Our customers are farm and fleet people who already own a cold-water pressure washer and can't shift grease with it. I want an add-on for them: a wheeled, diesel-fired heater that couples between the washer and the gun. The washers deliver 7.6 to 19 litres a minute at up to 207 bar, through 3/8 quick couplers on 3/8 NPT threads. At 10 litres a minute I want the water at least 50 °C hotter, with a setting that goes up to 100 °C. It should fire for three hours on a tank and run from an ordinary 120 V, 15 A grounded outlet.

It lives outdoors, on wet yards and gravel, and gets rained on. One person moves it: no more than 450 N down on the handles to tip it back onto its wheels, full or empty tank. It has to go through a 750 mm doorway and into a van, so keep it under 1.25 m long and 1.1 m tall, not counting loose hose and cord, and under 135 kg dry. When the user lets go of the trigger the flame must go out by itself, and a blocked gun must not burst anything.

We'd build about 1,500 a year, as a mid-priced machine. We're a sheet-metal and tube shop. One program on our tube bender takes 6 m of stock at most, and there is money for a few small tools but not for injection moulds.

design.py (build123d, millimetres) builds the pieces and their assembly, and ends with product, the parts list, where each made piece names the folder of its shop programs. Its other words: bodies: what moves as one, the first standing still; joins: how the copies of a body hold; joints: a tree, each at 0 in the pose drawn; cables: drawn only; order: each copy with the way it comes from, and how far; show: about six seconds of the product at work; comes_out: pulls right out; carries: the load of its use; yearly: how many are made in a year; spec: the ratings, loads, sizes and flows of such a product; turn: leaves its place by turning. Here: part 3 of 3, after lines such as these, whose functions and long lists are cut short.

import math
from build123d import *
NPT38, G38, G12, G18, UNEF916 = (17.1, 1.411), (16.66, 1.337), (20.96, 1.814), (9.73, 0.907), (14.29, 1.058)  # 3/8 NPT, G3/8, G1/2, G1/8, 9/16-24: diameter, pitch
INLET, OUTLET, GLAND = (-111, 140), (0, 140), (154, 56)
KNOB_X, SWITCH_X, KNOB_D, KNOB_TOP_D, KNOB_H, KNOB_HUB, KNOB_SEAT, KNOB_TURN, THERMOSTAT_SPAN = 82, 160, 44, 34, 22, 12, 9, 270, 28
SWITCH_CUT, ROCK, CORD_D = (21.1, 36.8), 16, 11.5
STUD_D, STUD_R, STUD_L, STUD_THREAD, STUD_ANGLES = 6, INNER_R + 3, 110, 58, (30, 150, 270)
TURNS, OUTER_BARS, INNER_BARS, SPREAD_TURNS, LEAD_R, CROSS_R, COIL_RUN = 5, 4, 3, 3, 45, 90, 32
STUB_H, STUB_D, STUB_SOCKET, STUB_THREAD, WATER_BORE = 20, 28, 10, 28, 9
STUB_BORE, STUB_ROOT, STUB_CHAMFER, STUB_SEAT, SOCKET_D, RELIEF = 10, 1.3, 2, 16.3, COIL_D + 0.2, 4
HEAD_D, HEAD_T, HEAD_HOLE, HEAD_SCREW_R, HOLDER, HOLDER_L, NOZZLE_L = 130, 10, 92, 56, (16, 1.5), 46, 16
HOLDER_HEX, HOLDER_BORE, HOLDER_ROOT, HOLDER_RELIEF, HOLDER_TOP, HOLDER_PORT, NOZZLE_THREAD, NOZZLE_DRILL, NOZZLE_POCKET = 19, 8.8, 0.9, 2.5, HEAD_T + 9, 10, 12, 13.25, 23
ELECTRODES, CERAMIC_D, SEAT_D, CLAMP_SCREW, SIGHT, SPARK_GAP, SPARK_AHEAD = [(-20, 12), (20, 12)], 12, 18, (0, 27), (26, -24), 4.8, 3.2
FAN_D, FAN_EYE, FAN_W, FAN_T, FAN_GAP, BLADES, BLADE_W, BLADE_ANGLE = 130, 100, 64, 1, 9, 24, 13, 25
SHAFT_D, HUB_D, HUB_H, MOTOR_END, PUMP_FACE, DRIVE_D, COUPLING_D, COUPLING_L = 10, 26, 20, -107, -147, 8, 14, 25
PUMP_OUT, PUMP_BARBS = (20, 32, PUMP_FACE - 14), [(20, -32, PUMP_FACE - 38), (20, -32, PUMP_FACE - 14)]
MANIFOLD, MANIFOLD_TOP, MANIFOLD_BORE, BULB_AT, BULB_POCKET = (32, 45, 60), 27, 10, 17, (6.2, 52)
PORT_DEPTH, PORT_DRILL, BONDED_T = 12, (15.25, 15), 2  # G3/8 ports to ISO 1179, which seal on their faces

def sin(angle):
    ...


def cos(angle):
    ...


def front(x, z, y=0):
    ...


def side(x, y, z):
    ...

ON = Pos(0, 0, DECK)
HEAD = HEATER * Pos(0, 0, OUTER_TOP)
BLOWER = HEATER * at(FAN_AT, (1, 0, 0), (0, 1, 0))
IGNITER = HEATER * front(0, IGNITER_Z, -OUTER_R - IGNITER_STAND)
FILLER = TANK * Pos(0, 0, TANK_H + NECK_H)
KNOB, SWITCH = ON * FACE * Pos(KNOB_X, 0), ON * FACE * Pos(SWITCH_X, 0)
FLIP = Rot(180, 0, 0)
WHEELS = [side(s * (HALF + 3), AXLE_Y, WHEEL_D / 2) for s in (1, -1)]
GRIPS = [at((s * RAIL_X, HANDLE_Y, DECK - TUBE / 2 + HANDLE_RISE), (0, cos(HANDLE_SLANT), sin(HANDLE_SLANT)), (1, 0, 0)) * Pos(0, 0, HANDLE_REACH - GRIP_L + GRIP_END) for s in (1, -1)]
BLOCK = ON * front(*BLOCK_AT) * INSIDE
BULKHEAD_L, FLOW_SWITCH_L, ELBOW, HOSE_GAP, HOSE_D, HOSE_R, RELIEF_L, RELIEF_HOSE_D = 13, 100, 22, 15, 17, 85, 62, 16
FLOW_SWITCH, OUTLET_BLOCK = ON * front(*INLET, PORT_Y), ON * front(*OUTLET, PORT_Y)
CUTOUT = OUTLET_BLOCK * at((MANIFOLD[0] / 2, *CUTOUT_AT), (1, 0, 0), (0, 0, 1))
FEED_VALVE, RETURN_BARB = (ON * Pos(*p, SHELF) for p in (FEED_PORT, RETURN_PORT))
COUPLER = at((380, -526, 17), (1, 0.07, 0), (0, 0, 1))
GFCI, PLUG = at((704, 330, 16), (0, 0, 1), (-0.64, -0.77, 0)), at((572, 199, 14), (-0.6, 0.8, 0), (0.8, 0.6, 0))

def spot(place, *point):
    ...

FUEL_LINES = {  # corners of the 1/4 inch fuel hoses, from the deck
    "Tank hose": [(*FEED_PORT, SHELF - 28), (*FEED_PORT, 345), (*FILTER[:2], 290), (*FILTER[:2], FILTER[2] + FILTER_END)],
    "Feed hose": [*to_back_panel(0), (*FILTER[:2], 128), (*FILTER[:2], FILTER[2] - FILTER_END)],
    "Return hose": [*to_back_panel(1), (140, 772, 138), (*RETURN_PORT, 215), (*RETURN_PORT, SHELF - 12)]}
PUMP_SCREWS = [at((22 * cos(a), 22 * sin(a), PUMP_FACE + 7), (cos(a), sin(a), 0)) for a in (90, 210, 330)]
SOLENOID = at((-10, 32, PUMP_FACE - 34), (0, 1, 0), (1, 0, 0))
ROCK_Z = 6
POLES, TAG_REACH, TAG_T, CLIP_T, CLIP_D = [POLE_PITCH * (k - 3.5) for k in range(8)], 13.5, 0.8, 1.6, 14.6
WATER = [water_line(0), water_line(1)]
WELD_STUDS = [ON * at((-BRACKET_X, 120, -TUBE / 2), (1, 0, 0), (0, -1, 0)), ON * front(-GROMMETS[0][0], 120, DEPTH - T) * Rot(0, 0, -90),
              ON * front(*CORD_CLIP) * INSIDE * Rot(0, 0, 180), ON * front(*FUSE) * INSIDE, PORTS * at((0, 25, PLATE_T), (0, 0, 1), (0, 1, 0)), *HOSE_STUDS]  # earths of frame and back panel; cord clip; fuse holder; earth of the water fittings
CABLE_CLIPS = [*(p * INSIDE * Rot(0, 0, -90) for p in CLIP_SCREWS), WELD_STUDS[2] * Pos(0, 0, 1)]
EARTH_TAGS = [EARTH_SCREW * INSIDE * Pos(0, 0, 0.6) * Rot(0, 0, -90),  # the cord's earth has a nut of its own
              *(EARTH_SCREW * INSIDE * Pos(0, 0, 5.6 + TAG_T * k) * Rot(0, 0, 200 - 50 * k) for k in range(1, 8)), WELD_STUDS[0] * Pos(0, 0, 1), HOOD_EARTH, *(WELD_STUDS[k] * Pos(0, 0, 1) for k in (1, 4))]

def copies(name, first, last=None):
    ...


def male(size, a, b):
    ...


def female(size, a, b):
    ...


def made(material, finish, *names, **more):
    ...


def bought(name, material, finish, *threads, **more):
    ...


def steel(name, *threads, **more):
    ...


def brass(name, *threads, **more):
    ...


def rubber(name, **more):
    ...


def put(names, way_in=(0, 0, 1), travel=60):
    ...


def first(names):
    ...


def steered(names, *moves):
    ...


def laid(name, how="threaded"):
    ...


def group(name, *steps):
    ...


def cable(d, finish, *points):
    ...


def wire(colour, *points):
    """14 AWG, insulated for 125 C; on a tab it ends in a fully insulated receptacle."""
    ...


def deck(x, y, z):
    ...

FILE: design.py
def pole(k, row):
    """From a terminal's screw, out of the block: row 1 is the upper one."""
    return spot(BLOCK, POLES[k], 5.5 * row, 9), spot(BLOCK, POLES[k], 26 * row, 11)


def along_clips(out, up):
    """Through both wire clips from right to left, so far off their middles."""
    return [eye + (x, out, up) for eye in CLIP_EYES[1::-1] for x in (10, -10)]

def hinge(name, moves, place, **more):
    return {"name": name, "type": "hinge", "on": "frame", "moves": moves, "at": list(place.position), "axis": list(Plane(place).z_dir), **more}


M4, M5, M6, M8, M20, M24 = (4, 0.7), (5, 0.8), (6, 1), (8, 1.25), (20, 1.5), (24, 1.5)
X, Y, Z, BACK_X, BACK_Y, BACK_Z = (1, 0, 0), (0, 1, 0), (0, 0, 1), (-1, 0, 0), (0, -1, 0), (0, 0, -1)
PAINT, FRAME_PAINT, HOT_PAINT = "#e9eae6 paint", "#d4d6d6 paint", "dark grey paint"
WHEEL, FOOT = "pneumatic wheel 4.10/3.50-4, offset hub, bore 20, 135 kg", "rubber foot with stud 58 x 25, M8 x 35"
MOTOR = "oil burner motor 120 V 60 Hz 150 W, 3450 rpm anticlockwise at the fan, with thermal protector"
PUMP, BLOCK_NAME = "burner gear pump for diesel, regulator 7 to 14 bar set to 7, with 120 V 9 W solenoid valve", "barrier terminal block, 8 poles at 7.62, two jumper bars, wrap-around cover, 300 V, 20 A"
THERMOSTAT, ROCKER = "capillary thermostat 38-116 C, 16 A, bulb 6 x 60", "lit rocker switch 50 x 25, cut-out 36.8 x 21.1, 16 A, 125 V"
GLAND_NAME, PLUG_NAME, VALVE = "cable gland M20 x 1.5, cable 7 to 13 mm", "NEMA mains plug 5-15P, 15 A, on cord SJT 12/3", "fuel shut-off valve 1/4 inch, push-in"
CAP, KNOB_NAME = "vented quarter-turn fuel cap for a 1 1/2 inch neck, with ramped spring and closed-cell nitrile gasket", "thermostat knob 44 x 22 with spring clip, for a 6 mm D spindle"
WATER_HOSE, FUEL_HOSE = "two-wire hose 3/8 inch, 275 bar, 150 C", "fuel hose 1/4 inch, nitrile"
SHORT_HOSE = "compact two-wire hose 3/8 inch, SAE 100R16, 275 bar, 150 C, least bend radius 65"
COIL = ["Coil end-1", "Coil lead-1", *copies("Outer winding", OUTER_BARS), "Crossover-1", *copies("Inner winding", INNER_BARS), "Outlet lead-1", "Coil end-2"]  # as the water runs
CORD_END = spot(BLOCK, 0, -40, 8)  # the sheath is stripped at the terminal block
TAG_ENDS = [spot(tag, TAG_REACH + 4, 0, 2.25) for tag in EARTH_TAGS]
CLIP_EYES = [spot(clip, TAG_REACH, 0, CLIP_D / 2) for clip in CABLE_CLIPS]
CORD_AHEAD = [(156, -88, 200), (162, -128, 145), (241, -144, 70), (358, -16, 6), (417, 96, 6), (432, 252, 6), (423, 409, 6), (430, 515, 12)]
CORD_TAIL = [(641, 269, 13), (612, 277, 9), (588, 304, 6), (564, 325, 6), (534, 324, 6), (515, 300, 8), (520, 270, 12)]
CORD_LOOPS = [(574 + (133 - k) * cos(135 - 45 * k), 506 + (133 - k) * sin(135 - 45 * k), 19 if k < 7 else 6) for k in range(11)]

product = {
    "name": "Diesel-fired water heater for a pressure washer",
    "yearly": 1500,
    "pieces": {
        **made("structural steel S355", FRAME_PAINT, "Right rail", "Left rail", "Front tube", "Rear tube", "Leg loop", "Axle"),
        **made("mild steel S235", FRAME_PAINT, "Mounting plate"),
        **made("steel DC01", PAINT, "Front panel", "Back panel", "Hood"),
        **made("steel DC01", FRAME_PAINT, "Right bracket", "Left bracket", "Hose shield"),
        **made("steel DC01", "zinc steel", "Strap", "Guard", "Air shutter"),
        **made("mild steel S235", HOT_PAINT, "Heater base"),
        **made("steel DC01", HOT_PAINT, "Outer shell", "Scroll", "Motor cheek", "Guard cheek", "Igniter bracket"),
        **made("stainless steel 304", "stainless steel", "Inner shell", "Inner lid", "Outer lid", "Skirt", "Flue", "Flue spigot", "Deflector", "Swirl plate", "Bezel"),
        **made("stainless spring steel 301", "stainless steel", "Electrode clamp", flexible=True),
        **made("stainless steel 304", "stainless steel", "Lid stud", threads=[male(M6, STUD_L - STUD_THREAD, STUD_L)]),
        **made("mild steel S235", "steel", "Outer winding", "Inner winding", "Crossover", "Coil lead", "Outlet lead"),
        **made("mild steel S235", "steel", "Coil rod"),
        **made("mild steel S235", "steel", "Coil end", threads=[male(G12, -RELIEF, -STUB_THREAD)]),
        **made("mild steel S235", "zinc steel", "Port plate", "Sleeve"),
        **made("free-cutting steel 11SMnPb30", "zinc steel", "Collar"),
        **made("aluminium 6061-T6", "aluminium", "Burner flange", threads=[female(HOLDER, 0, HEAD_T)]),
        **made("brass C360", "brass", "Nozzle holder", threads=[male(HOLDER, HOLDER_RELIEF, HOLDER_TOP)]),
        **made("brass C360", "brass", "Manifold"),
        **made("copper", "copper", "Fuel tube"),
        **made("HDPE", "#f1f0e8 plastic", "Tank"),
        "Axle washer": {"bought": "ISO7089 M20"}, "Collar screw": {"bought": "ISO4026 M6x6"}, "Set screw": {"bought": "ISO4026 M6x8"}, "Pump screw": {"bought": "ISO4026 M5x6"},
        "Foot nut": {"bought": "DIN1587 M8"}, "Lid nut": {"bought": "DIN1587 M6"}, "Clinch nut": {"bought": "CLINCH M5"}, "Clinch stud": {"bought": "STUD M5x10"}, "Holder nut": {"bought": "ISO4035 M16x1.5"}, "Block nut": {"bought": "ISO10511 M4"},
        **{f"{name} screw": {"bought": f"ISO7380 {size}"} for name, size in (("Button", "M5x20"), ("Clip", "M5x10"), ("Block", "M4x20"), ("Thermostat", "M4x8"), ("Cut-out", "M3x6"))},
        **{name: steel(f"serrated hex flange bolt M{size[0]} x {length}, class 8.8, zinc plated", male(size, -1, -length))
           for name, size, length in (("Screw", M5, 10), ("Bracket bolt", M6, 12), ("Handle bolt", M6, 40), ("Frame bolt", M8, 20))},
        **{name: steel(f"serrated flange nut M{size[0]}, class 8, zinc plated, DIN 6923", female(size, 0, size[0])) for name, size in (("Nut", M5), ("Flange nut", M6), ("Frame nut", M8))},
        "Rivet nut": steel("knurled rivet nut M8 with a small countersunk head, sheet 1.5 to 3.5", female(M8, -8, -16)),
        "Weld stud": bought("weld stud M5 x 10, ISO 13918 PT, steel 4.8, copper plated", "mild steel S235", "copper", male(M5, 2, 10)),
        "Weld nut": bought("hexagon weld nut M5, DIN 929, stainless A2", "stainless steel 304", "stainless steel", female(M5, 0, 4)),
        "Handle washer": steel("large washer M6, 18 x 1.6"), "Foot washer": steel("large washer M8, 24 x 2"), "Coil washer": steel("washer 22 x 39 x 3"), "Coil nut": steel("pipe locknut G1/2", female(G12, 0, 8)),
        "Wheel rim": bought(WHEEL, "mild steel S235", "white paint", grams=900), "Tyre": bought(WHEEL, "rubber", "black rubber", grams=1050),
        "Foot": bought(FOOT, "rubber", "black rubber"), "Foot stud": steel(FOOT, male(M8, 0, 35)),
        "Refractory": bought("ceramic fibre board 1260 C, 60 thick, with a hard sealed face, cut to size", "ceramic fibre", "white ceramic", grams=1500),
        "Coil wrap": bought("ceramic felt blanket 25 x 150, 1260 C, wound in a ring", "ceramic felt", "white felt", grams=450),
        "Skirt seal": bought("ceramic felt tape 40 x 10, 1260 C, wound in a ring", "ceramic felt", "white felt"),
        "Inner seal": bought("ceramic felt tape 15 x 10, 1260 C, laid in a ring", "ceramic felt", "white felt"),
        "Outer seal": bought("self-adhesive silicone foam strip 10 x 10, 200 C, laid in a ring", "silicone foam", "dark grey rubber"),
        "Sealing ring": bought("flat sealing ring DIN 7603 10 x 13.5 x 1, copper, for M10", "copper, annealed", "copper"),
        "Electrode boot": bought("straight ignition boot with its socket, for a 12 mm insulator and 7 mm cable", "silicone", "black rubber"),
        "Nozzle": brass("oil burner nozzle 1.50 gph, 60 degrees, with strainer", male(UNEF916, 0, 9)),
        "Electrode": bought("ignition electrode, ceramic 12 x 68 with collar and two flats", "alumina ceramic", "white glazed ceramic"),
        "Sight glass": brass("flame sight glass G1/2", male(G12, 0, -9)),
        "Tube connector": brass("compression fitting G1/8, tube 5", male(G18, -1, -9)),
        "Transformer": bought("ignition transformer 120 V 180 W, 10 kV", "potted steel and copper", "black plastic", grams=1500),
        "Motor": bought(MOTOR, "aluminium and steel", "aluminium", *[female(M5, spot(p, 0, 0, 0), spot(p, 0, 0, -6)) for p in PUMP_SCREWS], grams=3200),
        "Motor shaft": bought(MOTOR, "steel", "steel"),
        "Fan wheel": steel("forward-curved burner blower wheel 130 x 66, bore 10, balanced, galvanised", female(M6, (HUB_D / 2, 0, FAN_T + HUB_H / 2), (SHAFT_D / 2, 0, FAN_T + HUB_H / 2))),
        "Coupling": bought("oil burner pump coupling 14 x 25 for 8 mm shafts with a flat", "acetal (POM)", "white plastic"),
        "Fuel pump": bought(PUMP, "cast iron", "steel", female(G18, PUMP_OUT, Vector(PUMP_OUT) - (0, 9, 0)), grams=1100),
        "Pump shaft": bought(PUMP, "steel", "steel"),
        "Grip": bought("ribbed hand grip for 1 inch square tube, 124 long", "rubber EPDM", "black rubber"),
        "Knob": bought(KNOB_NAME, "ABS", "light grey plastic"), "Knob clip": bought(KNOB_NAME, "spring steel", "blackened steel", flexible=True),
        "Earth washer": steel("toothed lock washer M5, DIN 6798"), "Thermostat washer": steel("toothed lock washer M4, DIN 6798"),
        "Earth tag": bought("bare crimp ring lug for an M5 stud, 14 to 12 AWG", "copper, tinned", "tin"),
        "Cable clip": steel("rubber-lined P-clip 10, hole M5"), "Hose clip": steel("rubber-lined P-clip 20, hole M5"),
        "Fuse holder": bought("in-line fuse holder with mounting ear, and fuse 6.3 x 32, 8 A time-lag, 250 V", "phenolic plastic", "black plastic"),
        "Cut-out": bought("sealed bimetal disc cut-out 130 C with potted leads, IP65, opens when hot, reset by hand, 10 A", "phenolic and aluminium", "black plastic"),
        "Terminal block": bought(BLOCK_NAME, "phenolic plastic", "black plastic"), "Terminal cover": bought(BLOCK_NAME, "pc", "clear"),
        "Gland": bought(GLAND_NAME, "pa6", "light grey plastic", male(M20, 0, -8)), "Gland nut": bought(GLAND_NAME, "pa6", "light grey plastic", female(M20, 0, 6)),
        "Interrupter": bought("in-line ground fault circuit interrupter 120 V 15 A, trips at 5 mA", "pc", "light grey plastic", grams=180),
        "Plug": bought(PLUG_NAME, "pvc", "dark grey plastic"), "Plug pins": brass(PLUG_NAME),
        "Thermostat": bought(THERMOSTAT, "zinc steel", "zinc steel", *[female(M4, (s * THERMOSTAT_SPAN / 2, 0, 0), (s * THERMOSTAT_SPAN / 2, 0, -6)) for s in (1, -1)], grams=65),
        "Thermostat spindle": steel(THERMOSTAT), "Thermostat bulb": bought("sensing bulb 6 x 60 on the thermostat's capillary", "copper", "copper"),  # the bulb is part of the thermostat
        "Switch": bought(ROCKER, "pa6", "black plastic", grams=20), "Rocker": bought(ROCKER, "pc", "light grey plastic"),
        "Bulkhead": steel("bulkhead fitting 3/8 NPT female to G3/8 male, 275 bar", female(NPT38, 7, -7), male(M24, 0, -BULKHEAD_L), male(G38, -BULKHEAD_L, -BULKHEAD_L - PORT_DEPTH)),
        "Bonded seal": steel("bonded seal G3/8, 17.3 x 23.8 x 2, steel with FKM lip, 400 bar"),
        "Bulkhead nut": steel("bulkhead locknut M24 x 1.5", female(M24, 0, 7)),
        "Outlet nipple": steel("quick coupler plug 3/8, male 3/8 NPT, 275 bar", male(NPT38, 2, -11)),
        "Street elbow": steel("street elbow 3/8 NPT, 275 bar", male(NPT38, 4, -11), female(NPT38, (0, -42, 30), (0, -28, 30))),
        "Inlet hose end": steel("crimp hose end 3/8 NPT male, 275 bar", male(NPT38, 5, -11)),
        "Coupler": brass("quick coupler 3/8, female 3/8 NPT, 275 bar", female(NPT38, 0, 14)),
        "Flow switch": brass("flow switch G3/8, 250 bar, sprung piston, potted reed contact 120 V 3 A", female(G38, 0, -PORT_DEPTH), female(G38, -FLOW_SWITCH_L, PORT_DEPTH - FLOW_SWITCH_L)),
        "Relief valve": brass("straight pressure relief valve G3/8 with a 3/8 inch hose barb, set to 240 bar", male(G38, 0, -PORT_DEPTH)),
        "Relief hose": bought("hot water hose 3/8 inch, 150 C", "rubber EPDM", "black rubber", flexible=True),
        "Hose elbow": steel("adjustable elbow G3/8 with lock nut and O-ring, to G3/8 cone, 275 bar", male(G38, 0, -10), male(G38, (0, -13, ELBOW), (0, -HOSE_GAP - 11, ELBOW))),
        "Coil elbow": steel("swivel elbow G1/2 female to G3/8 cone, 275 bar", female(G12, 0, 11), male(G38, (0, -13, 32), (0, -HOSE_GAP - 11, 32))),
        "Hose end": steel("crimp hose end with G3/8 swivel nut, 275 bar", female(G38, 0, 11)),
        **{name: bought(kind, "rubber EPDM with wire braid", "black rubber", flexible=True) for name, kind in (("Inlet hose", WATER_HOSE), ("Cold hose", SHORT_HOSE), ("Hot hose", SHORT_HOSE))},
        **{name: rubber(FUEL_HOSE, flexible=True) for name in FUEL_LINES},
        **{name: bought(f"open-end hose clamp {size}, band 7 x 0.6", "stainless steel", "stainless steel", flexible=True)
           for name, size in (("Hose clamp", "12 to 14"), ("Relief clamp", "15 to 17"))},
        "Grommet": rubber("push-in grommet with a tapered lip, hole 18, bore 13", flexible=True), "Tank grommet": rubber("fuel tank grommet for a 14 mm hole", flexible=True),
        "Cap": bought(CAP, "HDPE", "dark grey plastic"), "Cap spring": bought(CAP, "stainless spring steel 301", "stainless steel", flexible=True), "Cap gasket": bought(CAP, "NBR foam", "black rubber"),
        "Fuel valve": brass(VALVE), "Valve lever": brass(VALVE), "Return barb": brass("push-in tank barb 1/4 inch with a 210 standpipe"),
        "Filter": bought("in-line fuel filter 1/4 inch", "pa6", "white plastic"),
    },
    "bodies": {"frame": [], "right wheel": ["Wheel rim-1", "Tyre-1"], "left wheel": ["Wheel rim-2", "Tyre-2"],
               "rotor": ["Motor shaft-1", "Fan wheel-1", "Set screw-1", "Coupling-1", "Pump shaft-1"],
               "knob": ["Knob-1", "Knob clip-1", "Thermostat spindle-1"], "rocker": ["Rocker-1"], "valve lever": ["Valve lever-1"], "shutter": ["Air shutter-1"], "cap": ["Cap-1", "Cap spring-1", "Cap gasket-1"]},
    "joins": [
        *[[rail, other, "weld"] for rail in ("Right rail-1", "Left rail-1") for other in ("Front tube-1", "Rear tube-1", "Axle-1")], ["Leg loop-1", "Front tube-1", "weld"],  # MIG
        *[["Heater base-1", shell, "weld"] for shell in ("Inner shell-1", "Outer shell-1")], *[[stud, "Inner shell-1", "weld"] for stud in copies("Lid stud", 3)],
        *[["Outer shell-1", other, "weld"] for other in ("Scroll-1", "Motor cheek-1", "Guard cheek-1", "Igniter bracket-1")], *[["Scroll-1", cheek, "weld"] for cheek in ("Motor cheek-1", "Guard cheek-1")],
        *[[a, b, "weld"] for a, b in zip(COIL, COIL[1:])], *[[rod, bar, "weld"] for rod in copies("Coil rod", 3) for bar in COIL[2:-1] if bar != "Crossover-1"],  # the turns are tacked to the rods as they are wound; the crossover passes over them
        *[["Inner lid-1", other, "weld"] for other in ("Skirt-1", "Flue-1", "Deflector-1")], ["Flue-1", "Flue spigot-1", "weld"], ["Deflector-1", "Swirl plate-1", "weld"],  # TIG
        ["Mounting plate-1", "Hose shield-1", "weld"], *[[nut, "Outer lid-1", "weld"] for nut in copies("Weld nut", 3)],  # stitch welds; projection welds
        *[[f"Clinch nut-{k + 1}", sheet, "press"] for k, sheet in enumerate(["Front panel-1"] * 7 + ["Back panel-1"] * 6 + ["Motor cheek-1"] * 4 + ["Guard cheek-1"] * 4 + ["Guard-1"] + ["Igniter bracket-1"] * 2)],
        *[[f"Weld stud-{k + 1}", f"{sheet}-1", "weld"] for k, sheet in enumerate(("Left rail", "Back panel", "Front panel", "Front panel", "Port plate", *["Hose shield"] * 4))],  # by capacitor discharge, before the coat
        *[[f"Rivet nut-{k + 1}", f"{tube}-1", "press"] for k, tube in enumerate(tube for tube in ("Right rail", "Left rail", "Front tube", "Rear tube") for end in range(2))],  # set: the neck folds to a collar under the wall
        ["Refractory-1", "Heater base-1", "glue"], ["Inner seal-1", "Inner lid-1", "glue"], ["Skirt seal-1", "Skirt-1", "glue"], ["Coil wrap-1", "Outer winding-1", "glue"],  # refractory cement
        ["Outer seal-1", "Outer lid-1", "glue"], ["Relief hose-1", "Relief valve-1", "press"], ["Relief clamp-1", "Relief hose-1", "clamp"],  # the seal has its own adhesive
        ["Grip-1", "Right rail-1", "press"], ["Grip-2", "Left rail-1", "press"], ["Clinch stud-1", "Hood-1", "press"],
        *[[f"Electrode boot-{k}", f"Electrode-{k}", "press"] for k in (1, 2)], ["Knob clip-1", "Thermostat spindle-1", "clamp"], ["Switch-1", "Front panel-1", "snap"],
        *[[grommet, "Back panel-1", "snap"] for grommet in copies("Grommet", 2)], *[[grommet, "Tank-1", "snap"] for grommet in copies("Tank grommet", 2)],
        ["Fuel valve-1", "Tank grommet-1", "press"], ["Return barb-1", "Tank grommet-2", "press"],
        *[["Fuel tube-1", end, "crimp"] for end in copies("Tube connector", 2)],  # the fitting's nut closes an olive on the tube
        *[[f"Hose end-{k + 1}", name, "crimp"] for k, name in enumerate(["Cold hose-1"] * 2 + ["Hot hose-1"] * 2)], *[[end, "Inlet hose-1", "crimp"] for end in copies("Inlet hose end", 2)],
        *[[f"Hose clamp-{k + 1}", f"{name}-1", "clamp"] for k, name in enumerate(name for name in FUEL_LINES for end in range(2))],
        *[[f"{name}-1", f"{barb}-1", "press"] for name, barbs in zip(FUEL_LINES, (("Fuel valve", "Filter"), ("Fuel pump", "Filter"), ("Fuel pump", "Return barb"))) for barb in barbs],
    ],
    "joints": [
        hinge("right wheel", "right wheel", WHEELS[0]), hinge("left wheel", "left wheel", WHEELS[1]),  # the machine rolls only when it is tipped back off its feet
        hinge("fan", "rotor", BLOWER),
        hinge("temperature", "knob", KNOB * FLIP, range=[0, KNOB_TURN], holds_by=["Thermostat spindle-1", "Thermostat-1"]),
        hinge("burner switch", "rocker", SWITCH * side(-1, 0, ROCK_Z) * Pos(0, 0, -1), range=[0, ROCK], holds_by=["Rocker-1", "Switch-1"]),
        hinge("fuel valve", "valve lever", FEED_VALVE * front(0, -15), range=[0, 90], holds_by=["Valve lever-1", "Fuel valve-1"]),
        hinge("air", "shutter", BLOWER, holds_by=["Screw-22", "Air shutter-1"]),
        {**hinge("cap", "cap", FILLER, range={"turn": [0, 90], "slide": [0, 30]}, after={"cap.turn": 90}, holds_by="hand"), "type": "turn-slide", "comes_out": True},  # it is lifted off by hand; shut, its spring and gasket grip the neck's lip
    ],
    "cables": [
        cable(CORD_D, "black rubber", CORD_END, deck(136, 12, 298), deck(190, 12, 278), CLIP_EYES[2] + (0, 0, 30), CLIP_EYES[2], CLIP_EYES[2] - (0, 0, 25), deck(162, 26, 76), deck(GLAND[0], 10, GLAND[1]), deck(GLAND[0], -30, GLAND[1]),
              *CORD_AHEAD, *CORD_LOOPS, (712, 530, 6), (742, 455, 6), (752, 400, 12), spot(GFCI, -59, 0, 0), GFCI.position),  # the cord is 11 m long
        cable(CORD_D, "black rubber", GFCI.position, spot(GFCI, 59, 0, 0), *CORD_TAIL, spot(PLUG, 0, 0, 54)),
        wire("black", CORD_END, *pole(0, -1)[::-1]),  # live
        wire("white", CORD_END, *pole(7, -1)[::-1]),  # neutral, poles 6 to 8 bridged
        wire("green", CORD_END, deck(116, 26, 300), deck(124, 26, 230), deck(150, 8, 220), TAG_ENDS[0]),  # earth, to its stud; from there to thermostat, transformer, motor, frame, hood, back panel and water fittings
        wire("green", TAG_ENDS[1], deck(178, 28, 272), deck(180, 40, 460), deck(100, 70, 570), spot(KNOB, 0, -27, -9.5)),

        wire("green", TAG_ENDS[2], deck(156, 26, 288), deck(80, 80, 375), deck(26, 210, 390), spot(IGNITER, 18, -38, 30)),
        wire("green", TAG_ENDS[3], deck(130, 24, 278), deck(30, 70, 290), spot(BLOWER, -40, 30, -30)),
        wire("green", TAG_ENDS[4], deck(90, 12, 246), *along_clips(2.7, 0), deck(-190, 30, 220), deck(-196, 70, 20), TAG_ENDS[8]),
        wire("green", TAG_ENDS[5], deck(120, 14, 228), *along_clips(1.4, 2.4), deck(-190, 50, 230), deck(-200, 100, 40), deck(-205, 140, 240), deck(-205, 190, 40), deck(-212, 240, 180),
             TAG_ENDS[9]),  # 1 m of slack, to lift the hood off and undo it
        wire("green", TAG_ENDS[6], deck(150, 22, 216), deck(100, 20, 222), *along_clips(1.4, -2.4), deck(-186, 40, 215), deck(-200, 230, 30), deck(-205, 600, 30), deck(-170, 660, 60), TAG_ENDS[10]),
        wire("green", TAG_ENDS[7], deck(172, 28, 228), deck(120, 28, 204), deck(-40, 14, 204), TAG_ENDS[11]),
        wire("black", *pole(0, 1), deck(156, 12, 440), spot(WELD_STUDS[3], -28, 17, 7)),  # live, through the fuse to the switch
        wire("black", spot(WELD_STUDS[3], 28, 17, 7), deck(68, 20, 470), deck(156, 110, 560), spot(SWITCH, 0, -10, -37)),
        wire("red", spot(SWITCH, 0, 0, -37), deck(146, 125, 560), *pole(1, 1)[::-1]),  # switched live, poles 2 and 3 bridged
        wire("white", spot(SWITCH, 0, 10, -37), deck(130, 140, 560), *pole(7, 1)[::-1]),
        wire("red", *pole(2, 1), deck(95, 85, 560), spot(KNOB, 10, -27, -22.5)),  # thermostat, cut-out, flow switch and solenoid in series
        wire("red", spot(KNOB, -10, -27, -22.5), deck(72, 85, 560), *pole(3, 1)[::-1]),
        wire("blue", *pole(3, -1), deck(90, 40, 220), deck(54, 39, 152), spot(CUTOUT, 6, 0, 20)),
        wire("blue", spot(CUTOUT, -6, 0, 20), deck(50, 53, 154), deck(38, 62, 195), deck(-20, 76, 200), deck(-100, 80, 195), spot(FLOW_SWITCH, 3, 24, -70)),
        wire("blue", spot(FLOW_SWITCH, -3, 24, -70), deck(-130, 60, 200), deck(-178, 22, 226), *along_clips(-2.7, 0)[::-1], deck(70, 14, 262), *pole(4, -1)[::-1]),
        wire("blue", *pole(4, 1), deck(-60, 80, 380), spot(BLOWER * SOLENOID, -14, -2, 20)),
        wire("white", spot(BLOWER * SOLENOID, -14, 2, 26), deck(-60, 70, 392), *pole(6, 1)[::-1]),
        wire("red", *pole(1, -1), deck(40, 60, 330), spot(BLOWER, -30, 40, -50)),  # motor
        wire("white", spot(BLOWER, -30, 40, -58), deck(30, 56, 320), *pole(6, -1)[::-1]),
        wire("red", *pole(2, -1), deck(60, 70, 385), deck(14, 210, 395), spot(IGNITER, 6, -38, 30)),  # transformer
        wire("white", spot(IGNITER, -6, -38, 30), deck(0, 205, 395), deck(50, 70, 395), *pole(5, -1)[::-1]),
        *[cable(7, "black rubber", spot(IGNITER, 0.9 * x, 52, 36), spot(IGNITER, 0.9 * x, 150, 36), deck(x / 2 + 35, 235, 706), deck(x / 2 + 45, 380, 750),
                *[spot(HEAD, x + 0.6 * out, y - 0.8 * out, z) for out, z in ((36, 69), (24, 69), (12, 66), (3.2, 57), (0, 45), (0, 38))]) for x, y in ELECTRODES],
        cable(1.5, "copper", spot(KNOB, -22, 0, -20), deck(-10, 90, 560), deck(-20, 92, 300), deck(-12, 104, 180), spot(OUTLET_BLOCK, 0, BULB_AT, BULB_POCKET[1] - 60 - MANIFOLD[2])),  # capillary
    ],
    # Taper threads take sealant; set screws, cap nuts and screws in tapped holes take threadlocker.
    "order": [
        first("Front tube-1"), put("Right rail-1", X), put("Left rail-1", BACK_X), put("Rear tube-1"), put("Leg loop-1, Axle-1", BACK_Z), put("Weld stud-1", X),  # then coated
        put("Foot-1, Foot stud-1", BACK_Z), put("Foot-2, Foot stud-2", BACK_Z), put(copies("Foot washer", 2), Z, 30), put(copies("Foot nut", 2), Z, 30),
        *[step for k in (1, 2) for step in (put(f"Axle washer-{k}", WHEELS[k - 1], 100), put(f"Wheel rim-{k}, Tyre-{k}", WHEELS[k - 1], 100),
                                            group(f"collar {k}", first(f"Collar-{k}"), put(f"Collar screw-{k}", Y, 20)), put(f"@collar {k}", WHEELS[k - 1]))],
        put(copies("Grip", 2), GRIPS[0], 130), put(copies("Rivet nut", 8)),
        group("plate", first("Mounting plate-1"), put("Hose shield-1"), put(copies("Weld stud", 6, 7), BACK_Y), put(copies("Weld stud", 8, 9), X)), put("@plate"), put(copies("Frame bolt", 4)),
        put("Earth tag-9", X), put("Nut-3", X), put("Sleeve-1", X), put("Sleeve-2", BACK_X),
        group("heater",
              first("Heater base-1"), put("Inner shell-1"), put(copies("Lid stud", 3), Z, 120), put("Outer shell-1", Z, 720),
              group("housing", first("Scroll-1"), group("motor cheek", first("Motor cheek-1"), put(copies("Clinch nut", 14, 17), X)), put("@motor cheek", BACK_X),
                    group("guard cheek", first("Guard cheek-1"), put(copies("Clinch nut", 18, 21), BACK_X)), put("@guard cheek", X)), put("@housing", BACK_Y),
              group("igniter bracket", first("Igniter bracket-1"), put(copies("Clinch nut", 23, 24), Y)), put("@igniter bracket", BACK_Y), put("Refractory-1", Z, 720),
              group("coil", first("Outlet lead-1"), *[put(bar) for bar in copies("Inner winding", INNER_BARS)[::-1]], put(copies("Coil rod", 3), BACK_Z, 600),
                    *[put(bar, Z, 600) for bar in COIL[2:OUTER_BARS + 3]], put("Coil lead-1", BACK_Z), put(copies("Coil end", 2), BACK_Z), laid("Coil wrap-1", "wound")), put("@coil", Z, 740),  # the coil is proved at 310 bar before it is wrapped
              put(copies("Coil washer", 2), BACK_Z), put(copies("Coil nut", 2), BACK_Z),
              group("inner lid", first("Inner lid-1"), group("cone", first("Deflector-1"), put("Swirl plate-1")), put("@cone"), put("Skirt-1", BACK_Z),
                    group("flue", first("Flue-1"), put("Flue spigot-1")), put("@flue"), put("Inner seal-1", BACK_Z), laid("Skirt seal-1", "wound")),
              put("@inner lid", Z, 160), put(copies("Flange nut", 11, 13)), put(copies("Flange nut", 14, 16)),
              group("outer lid", first("Outer lid-1"), put(copies("Weld nut", 3), BACK_Z), put("Outer seal-1", BACK_Z)), put("@outer lid", Z, 160), put(copies("Lid nut", 3)),
              group("head", first("Burner flange-1"), put("Nozzle holder-1", BACK_Z), put("Holder nut-1"), put("Nozzle-1", BACK_Z), put(copies("Electrode", 2), BACK_Z), put("Electrode clamp-1", Y), put("Screw-25", BACK_Z, 20),
                    put("Sight glass-1, Sealing ring-2"), put("Tube connector-2"), put(copies("Electrode boot", 2))), put("@head", Z, 80), put(copies("Button screw", 2, 4)),
              group("drive", first("Motor-1, Motor shaft-1"), put("Fan wheel-1", X), put("Set screw-1", Y, 70),
                    put("Coupling-1", BACK_X), put("Fuel pump-1, Pump shaft-1", BACK_X), *[put(f"Pump screw-{k + 1}", BLOWER * p, 10) for k, p in enumerate(PUMP_SCREWS)], put("Sealing ring-1"), put("Tube connector-1")),
              put("@drive", BACK_X, 100), put(copies("Screw", 14, 17), BACK_X, 20),
              group("guard", first("Guard-1"), put("Clinch nut-22", BACK_X), put("Air shutter-1", X), put("Screw-22", X)), put("@guard", X), put(copies("Screw", 18, 21), X),
              put("Transformer-1", BACK_Y), put(copies("Screw", 23, 24), BACK_Y), put("Fuel tube-1")),
        put("@heater", Z, 100), put(copies("Frame bolt", 9, 12), Z, 30), put(copies("Frame nut", 4), BACK_Z, 200), put(copies("Coil elbow", 2), BACK_Z, 30),
        group("front panel",
              first("Front panel-1"), put(copies("Weld stud", 3, 4), Y), put(copies("Clinch nut", 3), BACK_X, 10), put(copies("Clinch nut", 4, 6), X, 10), put("Clinch nut-7", BACK_Z, 10),
              put(copies("Bulkhead", 2) + copies("Clip screw", 2) + copies("Block screw", 2) + ["Button screw-1", "Gland-1"], BACK_Y),
              group("port plate", first("Port plate-1"), put("Weld stud-5", Y)), put("@port plate", Y),
              put([*copies("Cable clip", 3), "Earth tag-12", "Fuse holder-1", "Gland nut-1", "Earth washer-1"], Y), put("Terminal block-1, Terminal cover-1", Y), put("Earth tag-1", Y), put("Nut-1", Y),
              *[put(tag, Y) for tag in copies("Earth tag", 2, 8)], put([*copies("Bulkhead nut", 2), *copies("Block nut", 2), "Nut-2", *copies("Nut", 6, 10)], Y),
              put(copies("Bonded seal", 2), Y), put("Flow switch-1, Manifold-1", Y), group("relief", first("Relief valve-1"), put("Bonded seal-3")), put("@relief", BACK_Z, 20),
              put("Cut-out-1", X), put(copies("Cut-out screw", 2), X), put(copies("Hose elbow", 2), Y),
              put("Thermostat-1, Thermostat spindle-1", KNOB * FLIP, 40), put("Bezel-1", KNOB), put(copies("Thermostat washer", 2), KNOB), put(copies("Thermostat screw", 2), KNOB),
              put("Knob-1, Knob clip-1", KNOB), put("Switch-1, Rocker-1", SWITCH),
              put("Thermostat bulb-1", Y, 70), put("Set screw-2", Z, 20), put("Street elbow-1, Outlet nipple-1", BACK_Y)),
        put("@front panel", BACK_Y, 300),
        group("back panel", first("Back panel-1"), put("Weld stud-2", BACK_Y), put(copies("Clinch nut", 8, 10), BACK_X, 10), put(copies("Clinch nut", 11, 13), X, 10), put(copies("Grommet", 2), BACK_Y, 10),
              put("Right bracket-1, Left bracket-1", Y), put(copies("Bracket bolt", 4), BACK_Y), put(copies("Flange nut", 4), Y, 20), put("Earth tag-11", BACK_Y), put("Nut-5", BACK_Y)),
        put("@back panel", Z, 800),
        *[steered([f"Frame bolt-{k}"], (0, 0, z), (0, y, 0), (x, 0, 0)) for k, x, y, z in ((5, 200, 40, 60), (6, -200, 40, 60), (7, 200, -40, 150), (8, -200, -40, 150))],
        put("Handle washer-1", X), put("Handle washer-2", BACK_X), put("Handle bolt-1", X), put("Handle bolt-2", BACK_X), put("Flange nut-9", BACK_X, 20), put("Flange nut-10", X, 20),
        *[put(f"Hose end-{k + 1}", end, 20) for k, end in enumerate(WATER[0][1] + WATER[1][1])], laid("Cold hose-1"), laid("Hot hose-1"),  # hoses come with their ends crimped on
        laid("Relief hose-1"), laid("Relief clamp-1", "opened"),
        group("tank", first("Tank-1"), put(copies("Tank grommet", 2), BACK_Z), put("Fuel valve-1, Valve lever-1", BACK_Z), put("Return barb-1", BACK_Z, 230),
              {**put("Cap-1, Cap spring-1, Cap gasket-1"), "turn": {"at": list(FILLER.position), "axis": list(Z), "angle": 90}}),
        put("@tank", Z, 400), put(copies("Strap", 2), Z, 260), put(copies("Bracket bolt", 5, 6), Z, 20), put(copies("Bracket bolt", 7, 8), Y), put(copies("Flange nut", 5, 6), BACK_Z, 20), put(copies("Flange nut", 7, 8), BACK_Y, 20),
        put(copies("Hose clip", 2), BACK_Y, 20), put(copies("Hose clip", 3, 4), X, 20), put(copies("Nut", 11, 12), BACK_Y, 20), put(copies("Nut", 13, 14), X, 20),
        laid("Tank hose-1"), put("Filter-1", BACK_Z, 30), laid("Feed hose-1"), laid("Return hose-1"), *[laid(clamp, "opened") for clamp in copies("Hose clamp", 6)],
        # The machine is now wired and fired, and its air is set.
        group("hood", first("Hood-1"), put("Clinch stud-1", BACK_X), put("Earth tag-10", X), put("Nut-4", X)), put("@hood", Z, 800),
        put([*copies("Screw", 3), *copies("Screw", 8, 10)], X, 12), put([*copies("Screw", 4, 6), *copies("Screw", 11, 13)], BACK_X, 12), put("Screw-7"),
        put("Inlet hose end-1", BACK_X), laid("Inlet hose-1"), put("Inlet hose end-2", COUPLER), put("Coupler-1", COUPLER),  # this hose too comes crimped
        put("Interrupter-1"), put("Plug-1, Plug pins-1"),  # both come on the cord, which went through the gland with the wiring
    ],
    "show": [{"move": {"burner switch": ROCK}, "seconds": 0.6}, {"move": {"fan": 1080}, "seconds": 1.5, "steady": True},
             {"move": {"temperature": 220, "fan": 2880}, "seconds": 2.5, "steady": True}, {"move": {"temperature": 0, "fan": 3600}, "seconds": 1.2}, {"move": {"burner switch": 0}, "seconds": 0.5}],
    "carries": [{"on": ["Tank-1"], "newtons": 160}],  # 19 litres of diesel
    "spec": {
        "volts": 120, "watts": 350, "hot": {"Swirl plate-1": 400, "Flue spigot-1": 280, "Nozzle-1": 120, "Burner flange-1": 80, "Motor-1": 70},
        "mates": [["Bulkhead-1", "3/8 NPT"], ["Bulkhead-2", "3/8 NPT"]],
        "loads": [{"in": name, "bar": 207} for name in ("Outer winding-1", "Inner winding-1", "Manifold-1")],
        "flows": [{"of": "water", "bar": 207, "bore": 6, "in": list(spot(COUPLER, 0, 0, 48)), "out": list(spot(ON * front(*OUTLET), 0, 0, -5.5))}],
    },
}
